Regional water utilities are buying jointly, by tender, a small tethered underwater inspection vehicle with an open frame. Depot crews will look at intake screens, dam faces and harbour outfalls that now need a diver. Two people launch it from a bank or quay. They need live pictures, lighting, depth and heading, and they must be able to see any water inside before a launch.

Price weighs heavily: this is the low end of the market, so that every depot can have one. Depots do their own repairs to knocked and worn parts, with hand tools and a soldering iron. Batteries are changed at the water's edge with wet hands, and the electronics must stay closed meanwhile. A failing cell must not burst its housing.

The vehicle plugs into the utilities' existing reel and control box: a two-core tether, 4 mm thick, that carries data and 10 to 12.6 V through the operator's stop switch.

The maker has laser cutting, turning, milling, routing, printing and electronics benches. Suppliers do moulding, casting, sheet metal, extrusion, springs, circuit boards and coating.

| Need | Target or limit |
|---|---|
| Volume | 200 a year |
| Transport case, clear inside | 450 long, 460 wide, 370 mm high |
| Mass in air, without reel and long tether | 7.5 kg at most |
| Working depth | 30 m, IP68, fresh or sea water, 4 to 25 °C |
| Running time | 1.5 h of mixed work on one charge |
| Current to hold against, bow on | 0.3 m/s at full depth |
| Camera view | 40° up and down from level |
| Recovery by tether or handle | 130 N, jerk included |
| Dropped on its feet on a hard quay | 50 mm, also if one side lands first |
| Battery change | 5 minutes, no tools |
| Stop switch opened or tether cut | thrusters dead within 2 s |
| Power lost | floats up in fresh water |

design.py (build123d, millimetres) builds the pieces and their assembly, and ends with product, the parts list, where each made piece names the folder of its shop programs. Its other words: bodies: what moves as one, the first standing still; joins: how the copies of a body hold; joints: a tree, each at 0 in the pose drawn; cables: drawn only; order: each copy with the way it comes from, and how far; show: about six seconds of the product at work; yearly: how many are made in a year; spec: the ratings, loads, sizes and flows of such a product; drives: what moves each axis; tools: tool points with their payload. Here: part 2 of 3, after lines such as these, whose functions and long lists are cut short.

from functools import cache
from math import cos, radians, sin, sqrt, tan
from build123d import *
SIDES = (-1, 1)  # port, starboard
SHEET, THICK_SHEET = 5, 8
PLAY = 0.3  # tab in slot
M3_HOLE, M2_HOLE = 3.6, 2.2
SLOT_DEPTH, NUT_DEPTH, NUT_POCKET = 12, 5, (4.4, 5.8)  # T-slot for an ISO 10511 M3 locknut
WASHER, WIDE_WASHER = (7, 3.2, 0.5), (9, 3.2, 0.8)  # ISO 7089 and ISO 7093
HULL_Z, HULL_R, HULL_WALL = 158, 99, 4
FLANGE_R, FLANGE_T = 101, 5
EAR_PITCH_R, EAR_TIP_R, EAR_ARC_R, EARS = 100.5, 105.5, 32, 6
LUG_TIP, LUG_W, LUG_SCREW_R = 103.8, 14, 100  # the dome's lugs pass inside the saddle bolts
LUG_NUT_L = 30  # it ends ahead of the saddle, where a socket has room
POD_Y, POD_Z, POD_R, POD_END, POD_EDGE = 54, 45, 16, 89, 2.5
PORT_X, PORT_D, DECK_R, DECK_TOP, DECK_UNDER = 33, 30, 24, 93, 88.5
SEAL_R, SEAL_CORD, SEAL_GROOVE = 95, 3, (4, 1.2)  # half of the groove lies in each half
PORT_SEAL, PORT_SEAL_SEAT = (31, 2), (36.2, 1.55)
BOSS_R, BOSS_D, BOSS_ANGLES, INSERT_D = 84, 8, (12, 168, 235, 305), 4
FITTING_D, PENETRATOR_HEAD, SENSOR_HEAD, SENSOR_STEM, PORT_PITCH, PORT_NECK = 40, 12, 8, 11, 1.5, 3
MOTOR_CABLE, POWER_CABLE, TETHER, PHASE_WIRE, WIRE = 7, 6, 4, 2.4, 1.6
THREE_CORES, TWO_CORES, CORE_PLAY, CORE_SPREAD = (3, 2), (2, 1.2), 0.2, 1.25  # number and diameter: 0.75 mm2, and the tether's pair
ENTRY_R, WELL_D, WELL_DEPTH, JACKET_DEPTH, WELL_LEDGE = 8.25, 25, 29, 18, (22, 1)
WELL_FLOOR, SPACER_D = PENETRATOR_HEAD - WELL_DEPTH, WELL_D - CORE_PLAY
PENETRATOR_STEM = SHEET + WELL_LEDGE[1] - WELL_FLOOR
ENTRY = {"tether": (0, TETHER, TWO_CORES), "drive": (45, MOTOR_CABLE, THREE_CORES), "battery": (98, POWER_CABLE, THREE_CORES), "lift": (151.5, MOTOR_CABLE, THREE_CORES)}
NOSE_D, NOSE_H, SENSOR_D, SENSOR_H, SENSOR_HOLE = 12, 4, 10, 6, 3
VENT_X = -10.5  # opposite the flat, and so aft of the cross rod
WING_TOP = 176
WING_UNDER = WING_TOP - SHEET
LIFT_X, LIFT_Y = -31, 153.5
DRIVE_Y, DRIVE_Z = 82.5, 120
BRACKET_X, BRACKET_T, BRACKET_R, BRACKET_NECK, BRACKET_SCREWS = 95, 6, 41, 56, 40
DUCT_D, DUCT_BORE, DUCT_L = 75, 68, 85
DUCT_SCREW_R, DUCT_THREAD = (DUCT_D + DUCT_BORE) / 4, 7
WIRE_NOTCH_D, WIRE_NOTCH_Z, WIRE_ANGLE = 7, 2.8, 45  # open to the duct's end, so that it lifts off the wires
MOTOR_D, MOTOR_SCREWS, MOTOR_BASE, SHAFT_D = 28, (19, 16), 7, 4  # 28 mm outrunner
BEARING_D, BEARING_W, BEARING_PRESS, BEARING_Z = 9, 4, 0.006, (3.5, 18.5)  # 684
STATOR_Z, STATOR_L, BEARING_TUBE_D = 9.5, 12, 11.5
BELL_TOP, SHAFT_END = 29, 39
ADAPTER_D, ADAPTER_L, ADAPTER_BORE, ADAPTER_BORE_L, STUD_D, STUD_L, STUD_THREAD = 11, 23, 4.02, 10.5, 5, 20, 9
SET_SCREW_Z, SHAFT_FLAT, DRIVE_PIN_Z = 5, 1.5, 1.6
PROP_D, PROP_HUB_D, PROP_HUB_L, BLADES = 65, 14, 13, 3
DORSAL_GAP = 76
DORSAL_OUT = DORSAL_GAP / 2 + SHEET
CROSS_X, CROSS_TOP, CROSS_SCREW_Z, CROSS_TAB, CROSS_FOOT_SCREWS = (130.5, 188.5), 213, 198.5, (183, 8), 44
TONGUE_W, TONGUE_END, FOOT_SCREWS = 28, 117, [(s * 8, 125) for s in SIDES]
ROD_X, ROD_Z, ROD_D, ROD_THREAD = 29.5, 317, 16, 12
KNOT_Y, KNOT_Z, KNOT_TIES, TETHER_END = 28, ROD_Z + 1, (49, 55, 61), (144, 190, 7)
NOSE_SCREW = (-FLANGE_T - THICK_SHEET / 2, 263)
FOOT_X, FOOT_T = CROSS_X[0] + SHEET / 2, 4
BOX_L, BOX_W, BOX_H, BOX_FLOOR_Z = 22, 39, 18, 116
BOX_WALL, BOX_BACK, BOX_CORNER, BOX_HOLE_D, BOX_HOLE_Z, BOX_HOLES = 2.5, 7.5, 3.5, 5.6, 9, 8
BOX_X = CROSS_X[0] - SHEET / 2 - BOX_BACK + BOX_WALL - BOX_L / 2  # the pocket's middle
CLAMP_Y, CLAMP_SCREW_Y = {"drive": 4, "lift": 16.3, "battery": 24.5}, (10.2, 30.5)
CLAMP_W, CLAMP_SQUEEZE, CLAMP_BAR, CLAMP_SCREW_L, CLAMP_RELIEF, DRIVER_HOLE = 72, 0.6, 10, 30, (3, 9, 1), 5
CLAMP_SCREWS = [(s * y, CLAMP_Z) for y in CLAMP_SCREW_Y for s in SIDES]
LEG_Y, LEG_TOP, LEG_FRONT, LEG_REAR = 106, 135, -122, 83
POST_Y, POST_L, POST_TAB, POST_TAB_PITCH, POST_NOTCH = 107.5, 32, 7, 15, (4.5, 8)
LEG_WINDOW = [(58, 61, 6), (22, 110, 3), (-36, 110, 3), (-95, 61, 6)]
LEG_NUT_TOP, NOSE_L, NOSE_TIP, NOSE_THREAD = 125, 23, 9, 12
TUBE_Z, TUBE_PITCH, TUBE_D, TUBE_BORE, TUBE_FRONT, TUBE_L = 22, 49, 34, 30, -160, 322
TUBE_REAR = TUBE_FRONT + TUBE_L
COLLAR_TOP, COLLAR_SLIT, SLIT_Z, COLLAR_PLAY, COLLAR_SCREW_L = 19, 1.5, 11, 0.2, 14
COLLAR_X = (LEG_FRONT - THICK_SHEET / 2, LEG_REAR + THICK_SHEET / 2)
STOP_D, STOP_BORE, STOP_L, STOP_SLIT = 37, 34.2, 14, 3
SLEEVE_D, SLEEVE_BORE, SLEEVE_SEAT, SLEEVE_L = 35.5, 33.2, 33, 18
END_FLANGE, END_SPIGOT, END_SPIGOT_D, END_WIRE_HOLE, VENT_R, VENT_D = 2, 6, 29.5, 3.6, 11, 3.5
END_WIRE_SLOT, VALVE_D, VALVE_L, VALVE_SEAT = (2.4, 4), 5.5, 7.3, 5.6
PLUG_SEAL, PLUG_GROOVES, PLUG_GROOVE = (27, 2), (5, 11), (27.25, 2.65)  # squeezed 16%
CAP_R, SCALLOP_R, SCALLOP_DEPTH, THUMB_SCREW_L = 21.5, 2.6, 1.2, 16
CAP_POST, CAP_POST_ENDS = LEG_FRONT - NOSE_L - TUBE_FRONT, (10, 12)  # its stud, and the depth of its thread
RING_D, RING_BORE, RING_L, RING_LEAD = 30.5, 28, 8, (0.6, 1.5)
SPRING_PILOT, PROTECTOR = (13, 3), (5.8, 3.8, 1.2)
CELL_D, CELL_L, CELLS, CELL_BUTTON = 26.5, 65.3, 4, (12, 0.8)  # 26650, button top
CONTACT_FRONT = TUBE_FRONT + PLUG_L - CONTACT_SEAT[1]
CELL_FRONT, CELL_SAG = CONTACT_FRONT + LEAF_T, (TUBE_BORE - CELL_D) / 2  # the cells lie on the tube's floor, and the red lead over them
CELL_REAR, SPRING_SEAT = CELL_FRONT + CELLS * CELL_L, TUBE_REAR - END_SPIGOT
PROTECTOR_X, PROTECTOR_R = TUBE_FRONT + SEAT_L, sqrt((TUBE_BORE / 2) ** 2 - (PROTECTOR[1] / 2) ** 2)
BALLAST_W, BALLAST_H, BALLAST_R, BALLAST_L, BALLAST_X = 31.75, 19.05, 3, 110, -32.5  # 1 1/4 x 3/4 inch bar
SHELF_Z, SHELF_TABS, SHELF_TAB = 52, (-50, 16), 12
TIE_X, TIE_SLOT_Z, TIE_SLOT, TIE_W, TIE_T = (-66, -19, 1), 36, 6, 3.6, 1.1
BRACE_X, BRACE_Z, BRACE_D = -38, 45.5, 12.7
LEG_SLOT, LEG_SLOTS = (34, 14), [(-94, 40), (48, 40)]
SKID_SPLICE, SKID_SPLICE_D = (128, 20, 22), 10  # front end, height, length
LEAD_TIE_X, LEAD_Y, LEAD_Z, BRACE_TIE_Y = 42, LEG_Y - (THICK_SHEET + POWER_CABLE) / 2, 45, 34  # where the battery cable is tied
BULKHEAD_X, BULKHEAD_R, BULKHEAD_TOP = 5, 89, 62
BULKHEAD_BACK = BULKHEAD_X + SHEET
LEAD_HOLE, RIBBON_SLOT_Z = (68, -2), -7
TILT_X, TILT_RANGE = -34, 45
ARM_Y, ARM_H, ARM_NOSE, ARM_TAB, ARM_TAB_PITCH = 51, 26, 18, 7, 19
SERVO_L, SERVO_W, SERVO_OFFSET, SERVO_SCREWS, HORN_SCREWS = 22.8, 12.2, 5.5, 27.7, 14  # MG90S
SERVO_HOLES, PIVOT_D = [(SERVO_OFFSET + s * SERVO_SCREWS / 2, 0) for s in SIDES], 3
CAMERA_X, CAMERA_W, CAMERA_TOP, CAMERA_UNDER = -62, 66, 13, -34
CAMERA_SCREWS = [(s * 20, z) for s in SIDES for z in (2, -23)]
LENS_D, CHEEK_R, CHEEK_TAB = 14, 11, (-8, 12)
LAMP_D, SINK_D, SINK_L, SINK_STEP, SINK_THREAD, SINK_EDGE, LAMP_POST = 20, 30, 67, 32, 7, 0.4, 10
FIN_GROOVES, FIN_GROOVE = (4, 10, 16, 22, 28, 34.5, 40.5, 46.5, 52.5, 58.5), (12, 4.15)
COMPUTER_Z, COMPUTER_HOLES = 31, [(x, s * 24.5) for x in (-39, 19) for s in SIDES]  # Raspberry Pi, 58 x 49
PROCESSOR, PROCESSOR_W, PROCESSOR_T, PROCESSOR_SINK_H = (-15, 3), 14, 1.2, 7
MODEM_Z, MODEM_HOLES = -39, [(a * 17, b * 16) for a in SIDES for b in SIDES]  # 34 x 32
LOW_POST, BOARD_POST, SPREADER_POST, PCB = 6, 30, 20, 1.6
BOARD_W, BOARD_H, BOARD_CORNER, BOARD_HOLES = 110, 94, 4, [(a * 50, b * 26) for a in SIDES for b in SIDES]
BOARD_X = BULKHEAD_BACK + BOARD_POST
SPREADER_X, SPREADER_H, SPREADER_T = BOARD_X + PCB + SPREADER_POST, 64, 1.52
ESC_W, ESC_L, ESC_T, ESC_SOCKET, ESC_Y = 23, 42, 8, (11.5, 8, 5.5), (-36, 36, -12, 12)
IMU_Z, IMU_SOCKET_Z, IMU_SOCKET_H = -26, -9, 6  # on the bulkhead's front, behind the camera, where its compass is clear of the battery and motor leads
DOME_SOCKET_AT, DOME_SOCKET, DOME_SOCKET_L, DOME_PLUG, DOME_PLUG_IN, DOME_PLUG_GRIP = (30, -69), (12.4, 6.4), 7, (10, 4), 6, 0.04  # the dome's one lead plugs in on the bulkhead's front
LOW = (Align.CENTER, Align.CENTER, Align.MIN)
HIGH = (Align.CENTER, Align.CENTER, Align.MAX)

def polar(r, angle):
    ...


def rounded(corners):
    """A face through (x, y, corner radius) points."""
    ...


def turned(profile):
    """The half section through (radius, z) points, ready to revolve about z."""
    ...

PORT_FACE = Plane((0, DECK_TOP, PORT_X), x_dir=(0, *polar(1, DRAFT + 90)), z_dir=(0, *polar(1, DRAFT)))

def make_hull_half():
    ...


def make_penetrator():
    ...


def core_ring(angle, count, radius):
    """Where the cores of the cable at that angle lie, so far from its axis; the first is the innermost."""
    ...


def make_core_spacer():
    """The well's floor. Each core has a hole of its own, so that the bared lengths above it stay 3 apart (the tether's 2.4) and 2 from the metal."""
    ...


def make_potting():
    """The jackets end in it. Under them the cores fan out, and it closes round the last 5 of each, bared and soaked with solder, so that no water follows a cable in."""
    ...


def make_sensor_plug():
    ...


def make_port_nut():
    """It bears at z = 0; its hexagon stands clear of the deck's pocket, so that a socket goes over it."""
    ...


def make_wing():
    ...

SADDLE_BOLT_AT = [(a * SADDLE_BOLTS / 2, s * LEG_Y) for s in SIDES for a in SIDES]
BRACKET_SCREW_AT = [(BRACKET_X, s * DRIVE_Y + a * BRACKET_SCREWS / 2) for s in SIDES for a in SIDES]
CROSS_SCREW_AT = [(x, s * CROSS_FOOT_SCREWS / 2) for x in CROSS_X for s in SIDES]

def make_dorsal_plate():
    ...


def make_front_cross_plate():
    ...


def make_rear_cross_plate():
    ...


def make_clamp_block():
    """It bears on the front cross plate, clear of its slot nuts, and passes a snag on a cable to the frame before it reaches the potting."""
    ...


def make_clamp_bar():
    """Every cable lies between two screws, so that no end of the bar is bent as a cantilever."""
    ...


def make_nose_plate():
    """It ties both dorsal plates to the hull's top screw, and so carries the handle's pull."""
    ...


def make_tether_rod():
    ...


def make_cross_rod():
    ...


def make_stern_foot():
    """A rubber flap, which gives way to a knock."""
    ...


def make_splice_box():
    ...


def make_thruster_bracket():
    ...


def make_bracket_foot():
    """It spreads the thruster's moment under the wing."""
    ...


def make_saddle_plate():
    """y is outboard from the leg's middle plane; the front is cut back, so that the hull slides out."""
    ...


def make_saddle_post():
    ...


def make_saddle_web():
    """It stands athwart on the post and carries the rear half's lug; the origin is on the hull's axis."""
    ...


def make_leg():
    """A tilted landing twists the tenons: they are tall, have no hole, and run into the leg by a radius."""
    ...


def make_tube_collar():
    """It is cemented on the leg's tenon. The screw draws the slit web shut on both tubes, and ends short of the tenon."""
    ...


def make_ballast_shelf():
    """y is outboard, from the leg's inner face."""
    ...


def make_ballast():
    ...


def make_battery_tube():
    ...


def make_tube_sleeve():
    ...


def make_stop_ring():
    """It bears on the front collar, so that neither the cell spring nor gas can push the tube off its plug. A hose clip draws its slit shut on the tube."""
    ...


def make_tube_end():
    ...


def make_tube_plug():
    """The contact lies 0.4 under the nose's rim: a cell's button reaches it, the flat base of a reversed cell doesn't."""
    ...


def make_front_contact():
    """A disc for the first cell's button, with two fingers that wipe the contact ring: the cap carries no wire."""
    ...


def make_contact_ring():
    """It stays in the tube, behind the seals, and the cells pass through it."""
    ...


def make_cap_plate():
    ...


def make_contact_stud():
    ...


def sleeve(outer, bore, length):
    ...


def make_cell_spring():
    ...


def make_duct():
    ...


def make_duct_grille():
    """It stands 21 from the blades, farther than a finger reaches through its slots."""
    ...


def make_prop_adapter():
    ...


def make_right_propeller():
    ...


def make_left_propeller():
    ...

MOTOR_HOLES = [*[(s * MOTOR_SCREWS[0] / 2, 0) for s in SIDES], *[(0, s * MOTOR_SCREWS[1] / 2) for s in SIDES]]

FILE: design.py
def make_motor_base():
    with BuildPart() as base:
        Cylinder(MOTOR_D / 2, MOTOR_BASE, align=LOW)
        Cylinder(BEARING_TUBE_D / 2, BEARING_Z[1] + BEARING_W, align=LOW)
        Hole(BEARING_D / 2 - 0.7)
        with Locations(*[(0, 0, z) for z in BEARING_Z]):
            Cylinder((BEARING_D - BEARING_PRESS) / 2, BEARING_W, align=LOW, mode=Mode.SUBTRACT)
        # Recess for the clip, and the way in for it
        Cylinder(BEARING_D / 2 + 0.5, BEARING_Z[0], align=LOW, mode=Mode.SUBTRACT)
        Box(MOTOR_D, 7.4, BEARING_Z[0], rotation=(0, 0, 225), align=(Align.MIN, Align.CENTER, Align.MIN), mode=Mode.SUBTRACT)
        with Locations(*MOTOR_HOLES):
            Cylinder(1.5, MOTOR_BASE, align=LOW, mode=Mode.SUBTRACT)
    return base.part


def make_motor_stator():
    with BuildPart() as stator:
        with BuildSketch():
            Circle(BEARING_TUBE_D / 2 + 1)
            with PolarLocations(8.7, 12):
                Rectangle(4.6, 1.8)
            with PolarLocations(10.6, 12):
                Rectangle(0.8, 4.4)
        extrude(amount=STATOR_L)
        with Locations((0, 0, STATOR_L / 2)), PolarLocations(8.6, 12):
            Box(3, 3.5, STATOR_L + 3)  # the coils
        Hole(BEARING_TUBE_D / 2 - BEARING_PRESS)
    return stator.part


def make_motor_rotor():
    r, seat, clip = MOTOR_D / 2, BEARING_Z[1] + BEARING_W, BEARING_Z[0] - 0.5
    with BuildPart() as rotor:
        revolve(turned([
            (0, 1), (2, 1), (2, clip - 0.65), (1.6, clip - 0.65), (1.6, clip), (2, clip), (2, seat), (2.7, seat), (2.7, 24.5),
            (r - 1, 24.5), (r - 1, MOTOR_BASE + 1), (r, MOTOR_BASE + 1), (r, 25), (r - 2, 27.5), (5, 27.5), (5, BELL_TOP),
            (2, BELL_TOP), (2, SHAFT_END - 0.4), (1.6, SHAFT_END), (0, SHAFT_END),
        ]), Axis.Z)
        with Locations((0, 0, STATOR_Z)), PolarLocations(12.3, 14):
            Box(1.6, 4, STATOR_L, align=LOW)  # the magnets
        with Locations((0, 0, 24)), PolarLocations(8.5, 6):
            Cylinder(2.5, 4, align=LOW, mode=Mode.SUBTRACT)
        with Locations((SHAFT_FLAT, 0, BELL_TOP + 1.5)):
            Box(2, SHAFT_D, 10, align=(Align.MIN, Align.CENTER, Align.MIN), mode=Mode.SUBTRACT)
    return rotor.part


def make_e_clip():
    with BuildPart() as clip:
        with BuildSketch():
            Circle(3.5)
            Circle(1.6, mode=Mode.SUBTRACT)
            Rectangle(4, 2.7, align=(Align.MIN, Align.CENTER), mode=Mode.SUBTRACT)
        extrude(amount=0.6)
    return clip.part


# ---------------------------------------------------------------- tray

STACK_HOLES = [*[(x, COMPUTER_Z + y) for x, y in COMPUTER_HOLES], *[(x, MODEM_Z + y) for x, y in MODEM_HOLES]]


def make_bulkhead():
    with BuildPart() as bulkhead:
        with BuildSketch() as face:
            Circle(BULKHEAD_R)
            with Locations((0, BULKHEAD_TOP)):
                Rectangle(2 * BULKHEAD_R, BULKHEAD_R, align=(Align.CENTER, Align.MIN), mode=Mode.SUBTRACT)
            with Locations(*[polar(BOSS_R, a) for a in BOSS_ANGLES], *[(s * POD_Y, -POD_Z) for s in SIDES], *BOARD_HOLES):
                Circle(M3_HOLE / 2, mode=Mode.SUBTRACT)
            with GridLocations(2 * ARM_Y, ARM_TAB_PITCH, 2, 2):
                Rectangle(SHEET + PLAY, ARM_TAB + PLAY, mode=Mode.SUBTRACT)
            with Locations(*[(s * LEAD_HOLE[0], LEAD_HOLE[1]) for s in SIDES]):
                RectangleRounded(12, 26, 4, mode=Mode.SUBTRACT)
            with Locations((0, RIBBON_SLOT_Z)):
                SlotOverall(24, 8, mode=Mode.SUBTRACT)
            with Locations(DOME_SOCKET_AT):
                Rectangle(DOME_SOCKET[0] + PLAY, DOME_SOCKET[1] + PLAY, mode=Mode.SUBTRACT)
            with Locations((-18, 32)):
                RectangleRounded(18, 18, 1, mode=Mode.SUBTRACT)
            with Locations(*STACK_HOLES):
                Circle(1.25, mode=Mode.SUBTRACT)  # M2.5
        extrude(amount=SHEET)
    return bulkhead.part


def arm():
    """The origin is the tilt axis."""
    root = BULKHEAD_X - TILT_X
    with BuildSketch() as face:
        add(rounded([(-ARM_NOSE, -ARM_H / 2, 8), (root, -ARM_H / 2, 0), (root, ARM_H / 2, 0), (-ARM_NOSE, ARM_H / 2, 8)]))
        with Locations((root, 0)), GridLocations(0, ARM_TAB_PITCH, 1, 2):
            Rectangle(SHEET, ARM_TAB, align=(Align.MIN, Align.CENTER))
    return face.sketch


def make_servo_arm():
    with BuildPart() as part:
        extrude(arm(), amount=SHEET)
        with Locations((SERVO_OFFSET, 0)):
            Box(SERVO_L + PLAY, SERVO_W + PLAY, 2 * SHEET, mode=Mode.SUBTRACT)
        with Locations(*SERVO_HOLES):
            Hole(1)  # M2
    return part.part


def make_pivot_arm():
    with BuildPart() as part:
        extrude(arm(), amount=SHEET)
        Hole(M3_HOLE / 2)
    return part.part


def make_camera_cheek():
    front = CAMERA_X + SHEET - TILT_X
    with BuildPart() as cheek:
        with BuildSketch():
            add(rounded([(front, -22, 0), (CHEEK_R, -10, 6), (CHEEK_R, CHEEK_R + 2, 8), (front, CHEEK_R - 3, 0)]))
            with Locations((front, CHEEK_TAB[0])):
                Rectangle(SHEET, CHEEK_TAB[1], align=(Align.MAX, Align.CENTER))
            Circle((PIVOT_D + 0.2) / 2, mode=Mode.SUBTRACT)
            with GridLocations(0, HORN_SCREWS, 1, 2):
                Circle(M2_HOLE / 2, mode=Mode.SUBTRACT)
        extrude(amount=SHEET)
    return cheek.part


def make_camera_plate():
    w = CAMERA_W / 2
    half = [(w - 11, CAMERA_UNDER, 4), (w, CAMERA_UNDER + 10, 4), (w, CAMERA_TOP - 6, 3), (w - 7, CAMERA_TOP, 3)]
    with BuildPart() as plate:
        with BuildSketch():
            add(rounded([*half, *[(-x, y, r) for x, y, r in half[::-1]]]))
            Circle(LENS_D / 2 + 0.5, mode=Mode.SUBTRACT)
            with Locations(*[(s * w, CHEEK_TAB[0]) for s in SIDES]):
                Rectangle(2 * SHEET, CHEEK_TAB[1] + PLAY, mode=Mode.SUBTRACT)
            with Locations(*CAMERA_SCREWS):
                Circle(M2_HOLE / 2, mode=Mode.SUBTRACT)
        extrude(amount=SHEET)
    return plate.part


def sink_profile():
    wide, narrow = SINK_D / 2, LAMP_D / 2
    return [(0, 0), (wide - SINK_EDGE, 0), (wide, SINK_EDGE), (wide, SINK_STEP), (narrow, SINK_STEP), (narrow, SINK_L - SINK_EDGE), (narrow - SINK_EDGE, SINK_L), (0, SINK_L)]


def make_lamp_sink():
    root, width = FIN_GROOVE
    with BuildPart() as sink:
        revolve(turned(sink_profile()), Axis.Z)
        for z in FIN_GROOVES:
            revolve(turned([(root / 2, z - width / 2), (SINK_D, z - width / 2), (SINK_D, z + width / 2), (root / 2, z + width / 2)]), Axis.Z, mode=Mode.SUBTRACT)
        Cylinder(1.5, SINK_THREAD, align=LOW, mode=Mode.SUBTRACT)  # M3
    return sink.part


def board_blank(high, thickness):
    with BuildPart() as board:
        with BuildSketch():
            RectangleRounded(BOARD_W, high, BOARD_CORNER)
            with Locations(*BOARD_HOLES):
                Circle(1.6, mode=Mode.SUBTRACT)
        extrude(amount=thickness)
    return board.part


def make_control_board():
    return board_blank(BOARD_H, PCB)


def make_heat_spreader():
    return board_blank(SPREADER_H, SPREADER_T)


# ---------------------------------------------------------------- bought parts

@cache
def pan_screw(d, length):
    """ISO 7045."""
    head, high = {2: (4, 1.6), 2.5: (5, 2.1), 3: (5.6, 2.4), 4: (8, 3.1)}[d]
    with BuildPart() as screw:
        Cylinder(head / 2, high, align=LOW)
        fillet(screw.edges().sort_by(Axis.Z)[-1], high * 0.55)
        Cylinder(d / 2, length, align=HIGH)
        with Locations((0, 0, high)), PolarLocations(0, 2, angular_range=180):
            Box(d, d / 4, high / 2, align=HIGH, mode=Mode.SUBTRACT)
    return screw.part


@cache
def cap_screw(length):
    """ISO 4762 M3."""
    with BuildPart() as screw:
        Cylinder(2.75, 3, align=LOW)
        Cylinder(1.5, length, align=HIGH)
        with BuildSketch(Plane.XY.offset(3)):
            RegularPolygon(1.25, 6, major_radius=False)
        extrude(amount=-1.6, mode=Mode.SUBTRACT)
    return screw.part


@cache
def nut(d=3, across=5.5, high=2.4, collar=1.6):
    """ISO 10511, or ISO 4032 without the collar."""
    with BuildPart() as part:
        with BuildSketch():
            RegularPolygon(across / 2, 6, major_radius=False)
        extrude(amount=high)
        if collar:
            Cylinder(across / 2 - 0.25, high + collar, align=LOW)
        Hole(d / 2)
    return part.part


def post_ends(d, length, male):
    """The usual length of a standoff's lower thread, and the depth of its upper one."""
    return {2.5: 5, 3: 6}[d] if male else 7, min(length - 1, 7)


@cache
def standoff(d, length, male=True, ends=None):
    """Female at the top, and male or female at z = 0."""
    lower, upper = ends or post_ends(d, length, male)
    with BuildPart() as part:
        with BuildSketch():
            RegularPolygon(d / 2 + 1, 6, major_radius=False)
        extrude(amount=length)
        if male:
            Cylinder(d / 2, lower, align=HIGH)
        else:
            Cylinder(d / 2, lower, align=LOW, mode=Mode.SUBTRACT)
        with Locations((0, 0, length)):
            Hole(d / 2, upper)
    return part.part


@cache
def o_ring(bore, cord):
    with BuildPart() as ring:
        Torus((bore + cord) / 2, cord / 2)
    return ring.part


def pin(d, length):
    with BuildPart() as part:
        Cylinder(d / 2, length, align=LOW)
        chamfer(part.edges().filter_by(GeomType.CIRCLE), d / 10)
    return part.part


def make_insert():
    with BuildPart() as insert:
        Cylinder(INSERT_D / 2, 6, align=HIGH)
        Hole(1.5)
    return insert.part


def make_set_screw():
    with BuildPart() as screw:
        Cylinder(1.5, 4, align=HIGH)
        chamfer(screw.edges().sort_by(Axis.Z)[0], 0.35)
        with BuildSketch():
            RegularPolygon(0.75, 6, major_radius=False)
        extrude(amount=-1.5, mode=Mode.SUBTRACT)
    return screw.part


def make_thumb_screw():
    with BuildPart() as screw:
        Cylinder(4.75, 5, align=LOW)
        with PolarLocations(4.9, 16):
            Cylinder(0.5, 5, align=LOW, mode=Mode.SUBTRACT)
        Cylinder(1.5, THUMB_SCREW_L, align=HIGH)
    return screw.part


def make_cell():
    """Plus is at z = 0."""
    with BuildPart() as cell:
        with Locations((0, 0, CELL_BUTTON[1])):
            Cylinder(CELL_D / 2, CELL_L - CELL_BUTTON[1], align=LOW)
        fillet(cell.edges().filter_by(GeomType.CIRCLE), 1)
        Cylinder(CELL_BUTTON[0] / 2, CELL_BUTTON[1], align=LOW)
    return cell.part


def cable_tie(inside, head):
    """A tie drawn tight round that face."""
    with BuildPart() as tie:
        with BuildSketch():
            add(inside)
            offset(amount=TIE_T)
            with Locations(head):
                RectangleRounded(6, 5, 1)
            add(inside, mode=Mode.SUBTRACT)
        extrude(amount=TIE_W / 2, both=True)
    return tie.part


def make_ballast_tie():
    """x is outboard from the leg's inner face, y is up: round the block and its shelf, and through the leg's rail."""
    top, slot = SHELF_Z + SHEET + BALLAST_H, TIE_SLOT_Z + TIE_SLOT / 2
    inside = rounded([(THICK_SHEET, slot, 0), (THICK_SHEET, LEG_WINDOW[0][1], 0), (-0.6, top, BALLAST_R), (-BALLAST_W, top, BALLAST_R), (-BALLAST_W, SHELF_Z, 0), (0, slot, 0)])
    return cable_tie(inside, (-BALLAST_W + 7, top + 3))


def make_lead_tie():
    """x is outboard from the leg's inner face, y is up: through the leg's rear slot and its window, and round the battery cable."""
    top, slot, r = LEG_WINDOW[0][1], LEG_SLOTS[1][1] + LEG_SLOT[1] / 2, POWER_CABLE / 2
    inside = rounded([(THICK_SHEET, slot, 0), (THICK_SHEET, top, 0), (0, top, 0), (-2 * r, LEAD_Z + 1, r), (-2 * r, LEAD_Z - r, r - 0.5), (-1, LEAD_Z - r, r)])
    return cable_tie(inside, (THICK_SHEET / 2, top + 3))


def make_brace_tie():
    """Round the cross rod, whose axis is the origin, and the battery cable that slants under it."""
    r = BRACE_D / 2
    with BuildSketch() as inside, Locations((0, -POWER_CABLE / 2)):
        SlotCenterToCenter(POWER_CABLE, BRACE_D, rotation=90)
    return cable_tie(inside.sketch, (-r - 3.5, -r / 2))


def make_tether_tie():
    with BuildPart() as tie:
        with BuildSketch():
            SlotCenterToCenter(TETHER, TETHER + 2, rotation=90)
            with Locations((0, TETHER + 2)):
                RectangleRounded(4.5, 4, 1)
            SlotCenterToCenter(TETHER, TETHER, rotation=90, mode=Mode.SUBTRACT)
        extrude(amount=TIE_W / 2, both=True)
    return tie.part


def block(length, width, high, edge):
    with BuildPart() as part:
        with BuildSketch():
            RectangleRounded(length, width, edge)
        extrude(amount=high)
    return part.part


def module(width, high, holes, parts):
    """A bought circuit board with its large parts: (x, y, width, height, how far it stands)."""
    with BuildPart() as board:
        with BuildSketch():
            RectangleRounded(width, high, 2)
            if holes:
                with Locations(*holes):
                    Circle(1.375, mode=Mode.SUBTRACT)
        extrude(amount=PCB)
        for x, y, w, h, tall in parts:
            with Locations((x, y, PCB)):
                Box(w, h, tall, align=LOW)
    return board.part


def make_computer():
    return module(85, 56, COMPUTER_HOLES, [(33.5, -17.5, 21, 16, 13.5), (35.5, 1, 17, 13, 15.5), (35.5, 19, 17, 13, 15.5), (-10, 24.5, 51, 5, 8.5), (*PROCESSOR, PROCESSOR_W, PROCESSOR_W, PROCESSOR_T), (-10.5, -22.5, 15, 11, 6.5), (2.5, -16.5, 4, 22, 5.5)])


def make_processor_sink():
    with BuildPart() as sink:
        Box(PROCESSOR_W, PROCESSOR_W, PROCESSOR_SINK_H, align=LOW)
        with Locations((0, 0, PROCESSOR_SINK_H)), GridLocations(3.25, 0, 4, 1):
            Box(2.25, PROCESSOR_W, PROCESSOR_SINK_H - 1.5, align=HIGH, mode=Mode.SUBTRACT)
    return sink.part


def make_modem():
    return module(64, 46, MODEM_HOLES, [(0, 0, 16, 16, 2), (26, 0, 12, 16, 13), (-27, 10, 8, 10, 10), (-27, -10, 8, 10, 10), (0, -16, 14, 9, 8)])


def make_speed_controller():
    with BuildPart() as controller:
        add(block(ESC_W, ESC_L, ESC_T, 2))
        with Locations((0, ESC_L / 2, ESC_T / 2)):
            Box(*ESC_SOCKET, align=(Align.CENTER, Align.MIN, Align.CENTER))  # MR30
    return controller.part


def make_imu():
    return module(15, 25, [], [(0, 2, 4, 4, 1), (0, IMU_SOCKET_Z, 10, 4.5, IMU_SOCKET_H)])


def make_camera():
    """z points out through the lens; 0 is the camera plate's back."""
    with BuildPart() as camera:
        with Locations((0, -10.5, -5)):
            Box(48, 35, PCB, align=HIGH)
        with Locations((0, -18, -5 - PCB)):
            Box(20, 5, 2.5, align=HIGH)
        with Locations(*CAMERA_SCREWS):
            Cylinder(2, 5, align=HIGH)
            Cylinder(1, 4.5, align=HIGH, mode=Mode.SUBTRACT)
        revolve(turned([(0, -5), (LENS_D / 2, -5), (LENS_D / 2, 8), (6, 8), (6, 13), (LENS_D / 2, 13), (LENS_D / 2, 19), (5.5, 19), (4, 18), (0, 18.5)]), Axis.Z)  # M12 lens
    return camera.part


def make_servo_case():
    """z is the output axis; 0 is the face of the lugs that bears."""
    with BuildPart() as case:
        with Locations((SERVO_OFFSET, 0, -16)):
            Box(SERVO_L, SERVO_W, 22.5, align=LOW)
        with Locations((SERVO_OFFSET, 0)):
            Box(32.4, SERVO_W, 2.5, align=LOW)
        Cylinder(5.8, 10.5, align=LOW)
        with Locations(*SERVO_HOLES):
            Hole(M2_HOLE / 2)
        with Locations((0, 0, 10.5)):
            Hole(2.45, 3)
    return case.part


HORN_FACE = ARM_Y - SHEET / 2 - CAMERA_W / 2


def make_servo_horn():
    with BuildPart() as horn:
        with BuildSketch(Plane.XY.offset(HORN_FACE)):
            SlotCenterToCenter(HORN_SCREWS, 6, rotation=90)
        extrude(amount=-2.5)
        with Locations((0, 0, HORN_FACE)):
            Cylinder(3.5, HORN_FACE - 10.6, align=HIGH)
            Cylinder(2.4, HORN_FACE - 7.6, align=HIGH)
            with GridLocations(0, HORN_SCREWS, 1, 2):
                Hole(1, 2.5)
    return horn.part


def make_lamp():
    with BuildPart() as lamp:
        revolve(turned([(0, 0), (LAMP_D / 2, 0), (LAMP_D / 2, PCB), (5, PCB), (LAMP_D / 2 - 0.5, 9), (LAMP_D / 2 - 0.5, 10), (0, 10)]), Axis.Z)
    return lamp.part


def make_depth_sensor():
    with BuildPart() as sensor:
        Cylinder(SENSOR_D / 2 - 0.05, SENSOR_H, align=LOW)
        with Locations((0, 0, SENSOR_H)):
            Cylinder(SENSOR_HOLE / 2 - 0.05, 3, align=LOW)
    return sensor.part


def make_stop_clip():
    """A hose clip, drawn tight on the stop ring; its housing is on +x, and its screw is driven from +y."""
    with BuildPart() as clip:
        Cylinder(STOP_D / 2 + 0.8, 9)
        with Locations((STOP_D / 2 + 0.4, 0)):
            Box(8, 14, 12.5, align=(Align.MIN, Align.CENTER, Align.CENTER))
        with Locations(Plane((STOP_D / 2 + 4.5, 0, 0), z_dir=(0, 1, 0))):
            Cylinder(3.5, 13, align=LOW)
        Cylinder(STOP_D / 2, 10, mode=Mode.SUBTRACT)
    return clip.part


def make_relief_valve():
    """Its outlet is at z = 0. A spring holds a poppet on an O-ring seat, and the sea presses it shut; the inside isn't drawn."""
    with BuildPart() as valve:
        add(pin(VALVE_D, VALVE_L))
        Cylinder(VENT_D / 2, 2, align=LOW, mode=Mode.SUBTRACT)
        with Locations((0, 0, VALVE_L)):
            Hole(1.25, 2)
    return valve.part


def dome_plug_section(grip=0):
    """Four poles at a pitch of 2, and a rib that keys them."""
    with BuildSketch() as section:
        Rectangle(*[size + grip for size in DOME_PLUG])
        with Locations((0, DOME_PLUG[1] / 2)):
            Rectangle(3, 1)
    return section.sketch


def make_dome_socket():
    """z = 0 is the back of its flange, and the mouth is toward +z."""
    with BuildPart() as socket:
        Box(*DOME_SOCKET, SHEET, align=HIGH)
        Box(*DOME_SOCKET, DOME_SOCKET_L, align=LOW)
        Box(DOME_SOCKET[0] + 3, DOME_SOCKET[1] + 3, 1.5, align=LOW)
        extrude(Plane.XY.offset(DOME_SOCKET_L) * dome_plug_section(), amount=-DOME_PLUG_IN, mode=Mode.SUBTRACT)
    return socket.part


def make_dome_plug():
    """z = 0 is the socket's mouth."""
    with BuildPart() as plug:
        extrude(dome_plug_section(DOME_PLUG_GRIP), amount=-DOME_PLUG_IN)
        chamfer(plug.faces().sort_by(Axis.Z)[0].edges(), 0.3)
        add(block(*DOME_SOCKET, DOME_PLUG_IN, 1))
    return plug.part


def make_tether_plug():
    with BuildPart() as plug:
        revolve(turned([(0, 0), (3, 0), (5, 12), (7, 12), (7, 34), (5.5, 34), (5.5, 42), (0, 42)]), Axis.Z)
    return plug.part


# ---------------------------------------------------------------- places

X, Y, Z = Vector(1, 0, 0), Vector(0, 1, 0), Vector(0, 0, 1)


def at(origin, z_dir=Z, x_dir=None):
    return Plane(origin, x_dir=x_dir or (Y if abs(z_dir.X) > 0.9 else X), z_dir=z_dir).location


def side(y, thickness=SHEET, x=0, z=0):
    """A plate that stands fore and aft, its middle at y."""
    return at((x, y + thickness / 2, z), -Y)


def across(x, thickness=SHEET, y=0, z=0):
    """A plate that stands athwart, its middle at x."""
    return at((x - thickness / 2, y, z), X)


def level(s, y, z):
    """A level plate whose own y points outboard; z is its underside."""
    return at((0, s * y, z + SHEET * (s < 0)), Z * s)


HALVES = [at((0, 0, HULL_Z), X), at((0, 0, HULL_Z), -X)]  # rear, front
PORTS = [half * PORT_FACE.location for half in HALVES]

EAR_ANGLES = [a for a in range(30, 360, 360 // EARS) if a != 90]  # the top ear has the crown screw
# The lowest screw is turned round, clear of the sensor plug
EAR_SCREWS = [HALVES[0] * Pos(*polar(EAR_PITCH_R, a)) * Rot(0 if a == 270 else 180, 0, 0) * Pos(0, 0, FLANGE_T) for a in EAR_ANGLES]
CROWN_SCREW = at((-FLANGE_T - THICK_SHEET - WIDE_WASHER[2], 0, HULL_Z + EAR_PITCH_R), -X)
# The lug screws are bonded in as studs, and carry the rear half while the dome is off; their nuts are only snug, since the ears close the seal
LUG_SCREWS = [at((FLANGE_T + SHEET + WASHER[2], s * LUG_SCREW_R, HULL_Z), X, Z) for s in SIDES]
PIVOT = at((TILT_X, ARM_Y + SHEET / 2, HULL_Z), Y)
THRUSTER_NAMES = ["port lift", "starboard lift", "port drive", "starboard drive"]
THRUSTERS = [*[at((LIFT_X, s * LIFT_Y, WING_UNDER), -Z) for s in SIDES], *[at((BRACKET_X + BRACKET_T / 2, s * DRIVE_Y, DRIVE_Z), X) for s in SIDES]]
THRUSTER_BACKS = [p * Pos(0, 0, -t) for p, t in zip(THRUSTERS, (SHEET, SHEET, BRACKET_T, BRACKET_T))]
WIRE_WAYS = [-WIRE_ANGLE, WIRE_ANGLE, WIRE_ANGLE, 180 - WIRE_ANGLE]
PROP_Z = BELL_TOP + ADAPTER_L
TUBE_Y = [s * LEG_Y + a * TUBE_PITCH / 2 for s in SIDES for a in SIDES]
SERVO = at((TILT_X, SHEET / 2 - ARM_Y, HULL_Z), Y)
TRAY_BACK = at((BULKHEAD_BACK, 0, HULL_Z), X)
DOME_PLACE = at((BULKHEAD_X, DOME_SOCKET_AT[0], HULL_Z + DOME_SOCKET_AT[1]), -X, -Y)
LAMPS = [at((BULKHEAD_X - LAMP_POST, s * POD_Y, HULL_Z - POD_Z), -X) for s in SIDES]
OVER = Rot(180, 0, 0)


def slot_nut(screw, plate_normal, sheets=1):
    """The nut in the T-slot behind a screw that passes so many sheets."""
    axis = Plane(screw).z_dir
    return at(screw.position - axis * (sheets * SHEET + NUT_DEPTH), -axis, plate_normal)


BRACKET_SCREWS_PLACED = [at((x, y, WING_TOP)) for x, y in BRACKET_SCREW_AT]
DORSAL_SCREWS = [at((x, s * DORSAL_OUT, CROSS_SCREW_Z), Y * s) for s in SIDES for x in CROSS_X]
NOSE_SCREWS = [at((NOSE_SCREW[0], s * DORSAL_OUT, NOSE_SCREW[1]), Y * s) for s in SIDES]
CROSS_SCREWS = [at((x, y, WING_UNDER), -Z) for x, y in CROSS_SCREW_AT]

if __name__ == "__main__":
    hull_half, dorsal_plate, bracket, bracket_foot = make_hull_half(), make_dorsal_plate(), make_thruster_bracket(), make_bracket_foot()
    saddle_web, lead_tie, washer, protector = make_saddle_web(), make_lead_tie(), sleeve(*WASHER), block(*PROTECTOR, 0.1)
    saddle_plate, saddle_post, leg, collar = make_saddle_plate(), make_saddle_post(), make_leg(), make_tube_collar()
    shelf, ballast, ballast_tie, tether_tie = make_ballast_shelf(), make_ballast(), make_ballast_tie(), make_tether_tie()
    tube, tube_sleeve, tube_end, plug, cap_plate = make_battery_tube(), make_tube_sleeve(), make_tube_end(), make_tube_plug(), make_cap_plate()
    contact, spring, cell, thumb_screw, port_nut = make_contact_stud(), make_cell_spring(), make_cell(), make_thumb_screw(), make_port_nut()
    duct, base, stator, rotor, adapter = make_duct(), make_motor_base(), make_motor_stator(), make_motor_rotor(), make_prop_adapter()
    outer_ring, inner_ring = sleeve(BEARING_D, 6, BEARING_W), sleeve(5.6, SHAFT_D - BEARING_PRESS, BEARING_W)
    shim, e_clip, set_screw, drive_pin = sleeve(5.5, SHAFT_D + 0.1, 0.5), make_e_clip(), make_set_screw(), pin(2, 10)
    right_propeller, left_propeller = make_right_propeller(), make_left_propeller()
    cheek, lamp_sink, lamp, esc = make_camera_cheek(), make_lamp_sink(), make_lamp(), make_speed_controller()
    front_contact, contact_ring, stop_ring, relief_valve = make_front_contact(), make_contact_ring(), make_stop_ring(), make_relief_valve()
    insert, skid_splice, brace_tie = make_insert(), pin(SKID_SPLICE_D, SKID_SPLICE[2]), make_brace_tie()
    grille, stop_clip = make_duct_grille(), make_stop_clip()

    assembly = Compound(children=[
        *[p * hull_half for p in HALVES],  # Hull half
        HALVES[0] * o_ring(2 * SEAL_R - SEAL_GROOVE[0], SEAL_CORD),  # Hull seal-1
        *[p * cap_screw(16) for p in EAR_SCREWS],  # Hull screw
        *[p * Pos(0, 0, -2 * FLANGE_T) * OVER * nut() for p in EAR_SCREWS],  # Hull nut
        CROWN_SCREW * cap_screw(25),  # Crown screw-1
        CROWN_SCREW * OVER * sleeve(*WIDE_WASHER),  # Crown washer-1
        at((FLANGE_T, 0, HULL_Z + EAR_PITCH_R), X) * nut(),  # Crown nut-1
        *[p * cap_screw(20) for p in LUG_SCREWS],  # Lug screw
        *[p * OVER * washer for p in LUG_SCREWS],  # Lug washer
        *[at((-FLANGE_T, s * LUG_SCREW_R, HULL_Z), -X, Z) * standoff(3, LUG_NUT_L, male=False) for s in SIDES],  # Lug nut
        PORTS[0] * make_penetrator(),  # Penetrator-1
        PORTS[0] * Pos(0, 0, WELL_FLOOR - SHEET) * make_core_spacer(),  # Core spacer-1
        PORTS[0] * make_potting(),  # Cable potting-1
        PORTS[1] * make_sensor_plug(),  # Sensor plug-1
        *[p * Pos(0, 0, -PORT_SEAL_SEAT[1] / 2) * o_ring(*PORT_SEAL) for p in PORTS],  # Port seal
        *[p * Pos(0, 0, DECK_UNDER - DECK_TOP) * OVER * port_nut for p in PORTS],  # Port nut
        PORTS[1] * Pos(0, 0, -SENSOR_STEM) * make_depth_sensor(),  # Depth sensor-1
        PORTS[1] * Pos(VENT_X, 0, SENSOR_HEAD) * pan_screw(4, 8),  # Vent screw-1
        *[TRAY_BACK * Pos(*polar(BOSS_R, a)) * OVER * insert for a in BOSS_ANGLES],  # Tray insert
        *[TRAY_BACK * Pos(*polar(BOSS_R, a), -SHEET) * OVER * pan_screw(3, 10) for a in BOSS_ANGLES],  # Tray screw

        TRAY_BACK * Pos(0, 0, -SHEET) * make_bulkhead(),  # Bulkhead-1
        DOME_PLACE * make_dome_socket(),  # Dome socket-1
        DOME_PLACE * Pos(0, 0, DOME_SOCKET_L) * make_dome_plug(),  # Dome plug-1
        side(-ARM_Y, x=TILT_X, z=HULL_Z) * make_servo_arm(),  # Servo arm-1
        side(ARM_Y, x=TILT_X, z=HULL_Z) * make_pivot_arm(),  # Pivot arm-1
        SERVO * make_servo_case(),  # Servo case-1
        SERVO * make_servo_horn(),  # Servo horn-1
        *[SERVO * Pos(x, y, 2.5) * pan_screw(2, 8) for x, y in SERVO_HOLES],  # Servo screw
        *[SERVO * Pos(0, s * HORN_SCREWS / 2, HORN_FACE + SHEET) * pan_screw(2, 8) for s in SIDES],  # Horn screw
        *[side(s * (CAMERA_W - SHEET) / 2, x=TILT_X, z=HULL_Z) * cheek for s in SIDES],  # Camera cheek
        at((TILT_X, CAMERA_W / 2 - SHEET - PLAY, HULL_Z), -Y) * cap_screw(30),  # Pivot screw-1
        PIVOT * Pos(0, 0, -SHEET) * OVER * nut(collar=0),  # Pivot jam nut-1
        PIVOT * nut(),  # Pivot nut-1
        at((CAMERA_X, 0, HULL_Z), X) * make_camera_plate(),  # Camera plate-1
        at((CAMERA_X + SHEET, 0, HULL_Z), -X, -Y) * make_camera(),  # Camera-1
        *[at((CAMERA_X, y, HULL_Z + z), -X) * pan_screw(2, 8) for y, z in CAMERA_SCREWS],  # Camera screw
        *[p * OVER * standoff(3, LAMP_POST) for p in LAMPS],  # Lamp post
        *[p * lamp_sink for p in LAMPS],  # Lamp sink
        *[p * Pos(0, 0, SINK_L) * lamp for p in LAMPS],  # Lamp
        *[TRAY_BACK * Pos(s * POD_Y, -POD_Z) * pan_screw(3, 10) for s in SIDES],  # Lamp screw
        *[TRAY_BACK * Pos(x, y) * standoff(2.5, LOW_POST) for x, y in STACK_HOLES],  # Low post
        TRAY_BACK * Pos(0, COMPUTER_Z, LOW_POST) * make_computer(),  # Computer-1
        TRAY_BACK * Pos(0, COMPUTER_Z, LOW_POST) * Pos(*PROCESSOR, PCB + PROCESSOR_T) * make_processor_sink(),  # Processor sink-1
        TRAY_BACK * Pos(0, MODEM_Z, LOW_POST) * make_modem(),  # Modem-1
        *[TRAY_BACK * Pos(x, y, LOW_POST + PCB) * pan_screw(2.5, 6) for x, y in STACK_HOLES],  # Stack screw
        at((BULKHEAD_X, 0, HULL_Z + IMU_Z), -X, -Y) * make_imu(),  # Inertial unit-1
        TRAY_BACK * Pos(0, -75) * block(40, 16, 8, 3),  # Desiccant-1
        *[TRAY_BACK * Pos(x, y, BOARD_POST) * OVER * standoff(3, BOARD_POST) for x, y in BOARD_HOLES],  # Board post
        *[TRAY_BACK * Pos(x, y, -SHEET) * OVER * pan_screw(3, 10) for x, y in BOARD_HOLES],  # Post screw
        at((BOARD_X, 0, HULL_Z), X) * make_control_board(),  # Control board-1
        *[at((BOARD_X + PCB, y, HULL_Z + z), X) * standoff(3, SPREADER_POST, male=False) for y, z in BOARD_HOLES],  # Spreader post
        at((SPREADER_X, 0, HULL_Z), X) * make_heat_spreader(),  # Heat spreader-1
        *[at((SPREADER_X + SPREADER_T, y, HULL_Z + z), X) * pan_screw(3, 6) for y, z in BOARD_HOLES],  # Spreader screw
        *[at((SPREADER_X + SPREADER_T, y, HULL_Z), X) * esc for y in ESC_Y],  # Speed controller

        Pos(0, 0, WING_UNDER) * make_wing(),  # Wing-1
        *[across(BRACKET_X, BRACKET_T, s * DRIVE_Y, DRIVE_Z) * bracket for s in SIDES],  # Thruster bracket
        *[Pos(BRACKET_X, s * DRIVE_Y, WING_UNDER - SHEET) * bracket_foot for s in SIDES],  # Bracket foot
        *[p * pan_screw(3, 20) for p in BRACKET_SCREWS_PLACED],  # Bracket screw
        *[slot_nut(p, X, 2) * nut() for p in BRACKET_SCREWS_PLACED],  # Bracket nut
        *[p * Rot(0, 0, way - WIRE_ANGLE) * duct for p, way in zip(THRUSTERS, WIRE_WAYS)],  # Duct
        *[p * Pos(*polar(DUCT_SCREW_R, 90 * k)) * OVER * pan_screw(2, 10) for p in THRUSTER_BACKS for k in range(4)],  # Duct screw
        *[p * Pos(0, 0, DUCT_L) * grille for p in THRUSTERS],  # Duct grille
        *[p * Pos(*polar(DUCT_SCREW_R, 90 * k), DUCT_L + SHEET) * pan_screw(2, 10) for p in THRUSTERS for k in range(4)],  # Grille screw
        *[p * base for p in THRUSTERS],  # Motor base
        *[p * Pos(x, y) * OVER * pan_screw(3, 10) for p in THRUSTER_BACKS for x, y in MOTOR_HOLES[:2]],  # Motor screw
        *[p * Pos(0, 0, STATOR_Z) * stator for p in THRUSTERS],  # Motor stator
        *[p * Pos(0, 0, z) * outer_ring for p in THRUSTERS for z in BEARING_Z],  # Bearing outer ring
        *[p * Pos(0, 0, z) * inner_ring for p in THRUSTERS for z in BEARING_Z],  # Bearing inner ring
        *[p * rotor for p in THRUSTERS],  # Motor rotor
        *[p * Pos(0, 0, BEARING_Z[0] - 0.5) * shim for p in THRUSTERS],  # Shaft shim
        *[p * Pos(0, 0, BEARING_Z[0] - 1.1) * Rot(0, 0, 45) * e_clip for p in THRUSTERS],  # Shaft clip
        *[p * Pos(0, 0, BELL_TOP) * adapter for p in THRUSTERS],  # Propeller adapter
        *[p * at((SHAFT_FLAT + 4, 0, BELL_TOP + SET_SCREW_Z), X) * set_screw for p in THRUSTERS],  # Set screw
        *[p * at((0, -5, PROP_Z + DRIVE_PIN_Z), Y) * drive_pin for p in THRUSTERS],  # Drive pin
        *[p * Pos(0, 0, PROP_Z) * left_propeller for p in THRUSTERS[::2]],  # Left propeller
        *[p * Pos(0, 0, PROP_Z) * right_propeller for p in THRUSTERS[1::2]],  # Right propeller
        *[p * Pos(0, 0, PROP_Z + PROP_HUB_L) * nut(5, 8, 4.7, 1.5) for p in THRUSTERS],  # Propeller nut

        *[side(s * (DORSAL_GAP + SHEET) / 2) * dorsal_plate for s in SIDES],  # Dorsal plate
        across(CROSS_X[0]) * make_front_cross_plate(),  # Front cross plate-1
        across(CROSS_X[1]) * make_rear_cross_plate(),  # Rear cross plate-1
        *[p * pan_screw(3, 16) for p in DORSAL_SCREWS],  # Dorsal screw
        *[slot_nut(p, X) * nut() for p in DORSAL_SCREWS],  # Dorsal nut
        *[p * pan_screw(3, 16) for p in CROSS_SCREWS],  # Cross screw
        *[slot_nut(p, X) * nut() for p in CROSS_SCREWS],  # Cross nut
        at((ROD_X, -DORSAL_GAP / 2, ROD_Z), Y) * make_tether_rod(),  # Tether rod-1
        *[at((ROD_X, s * DORSAL_OUT, ROD_Z), Y * s) * pan_screw(3, 16) for s in SIDES],  # Rod screw
        across(NOSE_SCREW[0], THICK_SHEET) * make_nose_plate(),  # Nose plate-1
        *[p * pan_screw(3, 16) for p in NOSE_SCREWS],  # Nose screw
        *[slot_nut(p, X) * nut() for p in NOSE_SCREWS],  # Nose nut
        Pos(BOX_X, 0, WING_TOP) * make_clamp_block(),  # Clamp block-1
        at((BOX_X, 0, WING_TOP), Z, -X) * make_clamp_bar(),  # Clamp bar-1
        *[at((CROSS_X[0] + SHEET / 2, y, z), X) * cap_screw(CLAMP_SCREW_L) for y, z in CLAMP_SCREWS],  # Clamp screw
        at((FOOT_X, 0, 0), X) * make_stern_foot(),  # Stern foot-1
        *[at((FOOT_X + FOOT_T, y, z), X) * washer for y, z in FOOT_SCREWS],  # Foot washer
        *[at((FOOT_X + FOOT_T + WASHER[2], y, z), X) * pan_screw(3, 16) for y, z in FOOT_SCREWS],  # Foot screw
        Pos(BOX_X, 0, BOX_FLOOR_Z) * make_splice_box(),  # Splice box-1
        Pos(BOX_X, 0, BOX_FLOOR_Z + BOX_WALL) * block(BOX_L - 2 * BOX_WALL, BOX_W - 2 * BOX_WALL, BOX_H - BOX_WALL - 1, BOX_CORNER),  # Motor splices-1

        *[side(s * POST_Y, z=HULL_Z) * saddle_post for s in SIDES],  # Saddle post
        *[at((FLANGE_T + SHEET * (s < 0), 0, HULL_Z), X * s, Y * s) * saddle_web for s in SIDES],  # Saddle web
        *[level(s, LEG_Y, z) * saddle_plate for z in (WING_TOP, LEG_TOP) for s in SIDES],  # Saddle plate
        *[Pos(x, y, WING_TOP + SHEET) * cap_screw(70) for x, y in SADDLE_BOLT_AT],  # Saddle bolt
        *[at((x, y, LEG_TOP + SHEET), Z, Y) * nut(collar=0) for x, y in SADDLE_BOLT_AT],  # Saddle nut
        *[at((x, y, LEG_NUT_TOP), -Z, Y) * nut() for x, y in SADDLE_BOLT_AT],  # Leg nut
        *[side(s * LEG_Y, THICK_SHEET) * leg for s in SIDES],  # Leg
        at((BRACE_X, THICK_SHEET / 2 - LEG_Y, BRACE_Z), Y) * make_cross_rod(),  # Cross rod-1
        *[at((BRACE_X, s * (LEG_Y + THICK_SHEET / 2), BRACE_Z), Y * s) * pan_screw(3, 16) for s in SIDES],  # Brace screw
        *[level(s, LEG_Y - THICK_SHEET / 2, SHELF_Z) * shelf for s in SIDES],  # Ballast shelf
        *[at((BALLAST_X - BALLAST_L / 2, s * (LEG_Y - (THICK_SHEET + BALLAST_W) / 2), SHELF_Z + SHEET + BALLAST_H / 2), X) * ballast for s in SIDES],  # Ballast
        *[at((x, s * (LEG_Y - THICK_SHEET / 2), 0), X * s, Y * s) * ballast_tie for s in SIDES for x in TIE_X],  # Ballast tie
        *[across(x, THICK_SHEET, s * LEG_Y, TUBE_Z) * collar for s in SIDES for x in COLLAR_X],  # Tube collar
        *[Pos(x, s * LEG_Y, TUBE_Z + COLLAR_TOP) * pan_screw(3, COLLAR_SCREW_L) for s in SIDES for x in COLLAR_X],  # Collar screw
        *[at((TUBE_FRONT, y, TUBE_Z), X) * tube for y in TUBE_Y],  # Battery tube
        *[at((COLLAR_X[0] - THICK_SHEET / 2, y, TUBE_Z), -X) * stop_ring for y in TUBE_Y],  # Stop ring
        *[at((COLLAR_X[0] - (THICK_SHEET + STOP_L) / 2, y, TUBE_Z), X * s, Y * s) * stop_clip for y, s in zip(TUBE_Y, 2 * SIDES)],  # Stop clip
        *[at((TUBE_REAR - SLEEVE_L, y, TUBE_Z), X) * tube_sleeve for y in TUBE_Y],  # Tube sleeve
        *[at((TUBE_REAR, y, TUBE_Z), X) * tube_end for y in TUBE_Y],  # Tube end
        *[at((TUBE_REAR, y, TUBE_Z + a * VENT_R), -X) * relief_valve for y in TUBE_Y for a in SIDES],  # Relief valve
        *[at((CELL_REAR, y, TUBE_Z), X) * contact for y in TUBE_Y],  # Rear contact
        *[at((PROTECTOR_X - RING_L, y, TUBE_Z), X) * contact_ring for y in TUBE_Y],  # Contact ring
        *[at((PROTECTOR_X + PROTECTOR[0] / 2, y, TUBE_Z + PROTECTOR_R), -Z) * protector for y in TUBE_Y],  # Cell protector
        *[at((SPRING_SEAT, y, TUBE_Z), -X) * spring for y in TUBE_Y],  # Cell spring
        *[at((CELL_FRONT + k * CELL_L, y, TUBE_Z - CELL_SAG), X) * cell for y in TUBE_Y for k in range(CELLS)],  # Cell
        *[at((CONTACT_FRONT, y, TUBE_Z), X) * front_contact for y in TUBE_Y],  # Front contact
        *[at((TUBE_FRONT, y, TUBE_Z), X) * plug for y in TUBE_Y],  # Tube plug
        *[at((TUBE_FRONT + z, y, TUBE_Z), X) * o_ring(*PLUG_SEAL) for y in TUBE_Y for z in PLUG_GROOVES],  # Plug seal
        *[at((TUBE_FRONT - SHEET, s * LEG_Y, TUBE_Z), X) * cap_plate for s in SIDES],  # Cap plate
        *[at((LEG_FRONT - NOSE_L, s * LEG_Y, TUBE_Z), -X) * standoff(3, CAP_POST, ends=CAP_POST_ENDS) for s in SIDES],  # Cap post
        *[at((TUBE_FRONT - SHEET, s * LEG_Y, TUBE_Z), -X) * thumb_screw for s in SIDES],  # Thumb screw
        *[at((SKID_SPLICE[0], s * LEG_Y, SKID_SPLICE[1]), X) * skid_splice for s in SIDES],  # Skid splice
        *[at((LEAD_TIE_X, s * (LEG_Y - THICK_SHEET / 2), 0), X * s, Y * s) * lead_tie for s in SIDES],  # Lead tie
        *[at((BRACE_X, s * BRACE_TIE_Y, BRACE_Z), -Y) * brace_tie for s in SIDES],  # Brace tie
        *[at((x, KNOT_Y, KNOT_Z), X) * tether_tie for x in KNOT_TIES],  # Tether tie
        at(TETHER_END, Y) * make_tether_plug(),  # Tether plug-1
    ])


# ---------------------------------------------------------------- wiring

def cable(d, finish, *points, bodies=()):
    """Points are (x, y, z), or (x, y, z, direction); bodies names those of the first points that aren't on the frame."""
    on = [*bodies, *["frame"] * (len(points) - len(bodies))]
    return {"d": d, "finish": finish, "through": [[body, [round(v, 2) for v in p[:3]], *[list(w) for w in p[3:]]] for body, p in zip(on, points)]}


def cores(d, colours, beside, *points):
    """Wires that lie side by side."""
    shifts = [beside * d * (k - (len(colours) - 1) / 2) for k in range(len(colours))]
    return [cable(d, f"{colour} rubber", *[(*(Vector(p[:3]) + shift), *p[3:]) for p in points]) for colour, shift in zip(colours, shifts)]


TWIN = ("red", "black")
UP, DOWN, AFT, AHEAD = (0, 0, 1), (0, 0, -1), (1, 0, 0), (-1, 0, 0)
ESC_X, SOCKET_X = SPREADER_X + SPREADER_T + ESC_T / 2, BOARD_X + PCB + 2.5
ESC_TOP, ESC_UNDER = HULL_Z + ESC_L / 2, HULL_Z - ESC_L / 2
BOARD_TOP, BOARD_UNDER = HULL_Z + BOARD_H / 2, HULL_Z - BOARD_H / 2
XT_DEPTH, PH_DEPTH, XH_DEPTH = 10, 4, 7  # how far a plug reaches into its socket
TETHER_TERMINAL = (BULKHEAD_BACK + LOW_POST + PCB + 5, -31, HULL_Z + MODEM_Z + 10, (0, -1, 0))  # on the modem
DOME_Y, DOME_Z = DOME_SOCKET_AT[0], HULL_Z + DOME_SOCKET_AT[1]
STACK_X = BULKHEAD_BACK + LOW_POST + PCB
SPLICE_Y = (11.6, CLAMP_Y["drive"])  # lift, drive
PHASES = {-1: "red rubber", 0: "black rubber", 1: "white rubber"}
CORE_COLOURS = {"tether": ("yellow", "black"), "drive": ("black", "red", "white"), "battery": ("black", "red", "red"), "lift": ("black", "red", "white")}
BARED_L = 5
# Service loops from each socket to the penetrator, on the starboard side but for the tether's
LOOPS = {
    "lift": [
        (67, 39, 199), (65, 47, 203), (62, 58, 196), (63, 60, 185), (67, 60, 157), (63, 63, 147), (52, 70, 143), (44, 74, 149),
        (41, 75, 161), (43, 73, 176), (50, 57, 207), (52, 46, 213), (50, 32, 213), (39, 14, 210), (28, 5, 218),
    ],
    "drive": [
        (68, 13, 194), (70, 17, 199), (76, 27, 199), (80, 34, 186), (80, 36, 166), (78, 36, 153), (75, 31, 133), (76, 23, 126),
        (78, 15, 125), (83, 5, 133), (85, 3, 141), (87, 3, 161), (85, 3, 174), (76, 4, 191), (48, 6, 211), (42, 6, 216),
    ],
    "battery": [
        (44, 13, 213), (43, 25, 220), (41, 42, 217), (39, 65, 198), (39, 73, 182), (38, 75, 174), (31, 78, 161), (21, 78, 160),
        (13, 76, 171), (13, 75, 176), (17, 66, 206), (20, 58, 215), (28, 32, 219), (30, 19, 216), (31, 13, 218),
    ],
    "tether": [
        (46, -50, 213), (50, -57, 213), (52, -61, 208), (53, -66, 188), (53, -69, 163), (52, -68, 150), (52, -59, 139), (53, -46, 145),
        (54, -46, 154), (56, -57, 182), (57, -56, 199), (59, -42, 215), (59, -23, 217), (53, -10, 214), (43, -1, 220),
    ],
}
DOME_LOOP = [
    (-33, -2, 100), (-30, -20, 111), (-26, -28, 109), (-20, -34, 102), (-10, -31, 87), (-5, -15, 76), (-4, 4, 77),
    (-7, 15, 91), (-13, 18, 104), (-21, 21, 109), (-29, 27, 106), (-30, 31, 98), (-27, 32, 93),
]
IMU_LEAD = [(-13, 5, 125), (-16, 12, 128), (-10, 33, 134), (-9, 54, 141), (-7, 63, 153), (-3, 66, 158)]  # under the pivot arm
DOME_TAIL = [(22, 34, 92), (25, 38, 95), (28, 53, 108), (24, 66, 125), (23, 74, 141), (26, 76, 150), (35, 73, 160), (42, 65, 163)]
# Arches from the penetrator to the clamp, and the tether's to its keyhole; high enough for bends of three diameters
ARCHES = {
    "lift": [(34, 6, 282), (47, 10, 288), (57, 13, 287), (71, 15, 280), (104, 14, 249), (113, 14, 211)],
    "drive": [(44, 6, 277), (57, 5, 285), (74, 4, 282), (78, 4, 279), (93, 4, 252), (105, 4, 218)],
    "battery": [(41, 13, 281), (53, 19, 284), (62, 22, 281), (79, 25, 261), (102, 26, 221)],
    "tether": [(45, 0, 273), (58, 3, 278), (66, 6, 274), (74, 10, 259), (92, 18, 228), (106, 20, 214)],
}


def on_side(s, points):
    return [(x, s * y, *more) for x, y, *more in points]


def beside(points, offset, way=1):
    """The points of one core: it lies so far off the cable's first point (with way = -1, its last), and keeps its side through the bends."""
    headings = [(Vector(p[3]) if p[3:] else Vector(after[:3]) - Vector(before[:3])).normalized() for before, p, after in zip(points[:1] + points, points, points[1:] + points[-1:])]
    out, last = [], Z
    for p, heading in list(zip(points, headings))[::way]:
        offset, last = offset - (last + heading) * (offset.dot(heading) / (1 + last.dot(heading))), heading
        out.append((*(Vector(p[:3]) + offset), *p[3:]))
    return out[::way]

def through_penetrator(name, s, finish, socket, outside):
    """The cores run from end to end, each through its own hole in the spacer; their jacket begins in the potting."""
    angle, jacket, (count, core) = ENTRY[name]
    up = lambda spot, z: (*(PORTS[0] * Pos(spot.X, spot.Y, z)).position, UP)
    axis = Vector(polar(ENTRY_R, s * angle))
    run = [up(axis, PENETRATOR_HEAD - JACKET_DEPTH), up(axis, PENETRATOR_HEAD), *on_side(s, ARCHES[name]), *outside]
    wires = [cable(jacket, finish, *run)]
    for colour, hole, laid in zip(CORE_COLOURS[name], core_ring(s * angle, count, CORE_SPREAD * core), core_ring(s * angle, count, core / 2 / sin(radians(180 / count)))):
        offset = Vector(up(laid, 0)[:3]) - Vector(up(axis, 0)[:3])
        loop = beside([*socket, *on_side(s, LOOPS[name]), up(axis, -PENETRATOR_STEM)], offset, -1)[:-1]
        wires.append(cable(core, f"{colour} rubber", *loop, up(hole, -PENETRATOR_STEM), up(hole, WELL_FLOOR + BARED_L), *beside(run, offset)))
    return wires


def through_clamp(name, s):
    return [(BOX_X, s * CLAMP_Y[name], z, DOWN) for z in (WING_TOP + THICK_SHEET, WING_UNDER)]


def motor_cable(k):
    """From a speed controller's socket by a service loop to the penetrator; then, in its jacket, over the hull, through the clamp and down into the splice box."""
    s, name = SIDES[k % 2], "lift" if k < 2 else "drive"
    box = [(BOX_X, s * SPLICE_Y[k // 2], BOX_FLOOR_Z + z, DOWN) for z in (BOX_H, BOX_HOLE_Z)]
    return through_penetrator(name, s, "black rubber", [(ESC_X, ESC_Y[k], ESC_TOP + ESC_SOCKET[1], UP)], [*through_clamp(name, s), *box])
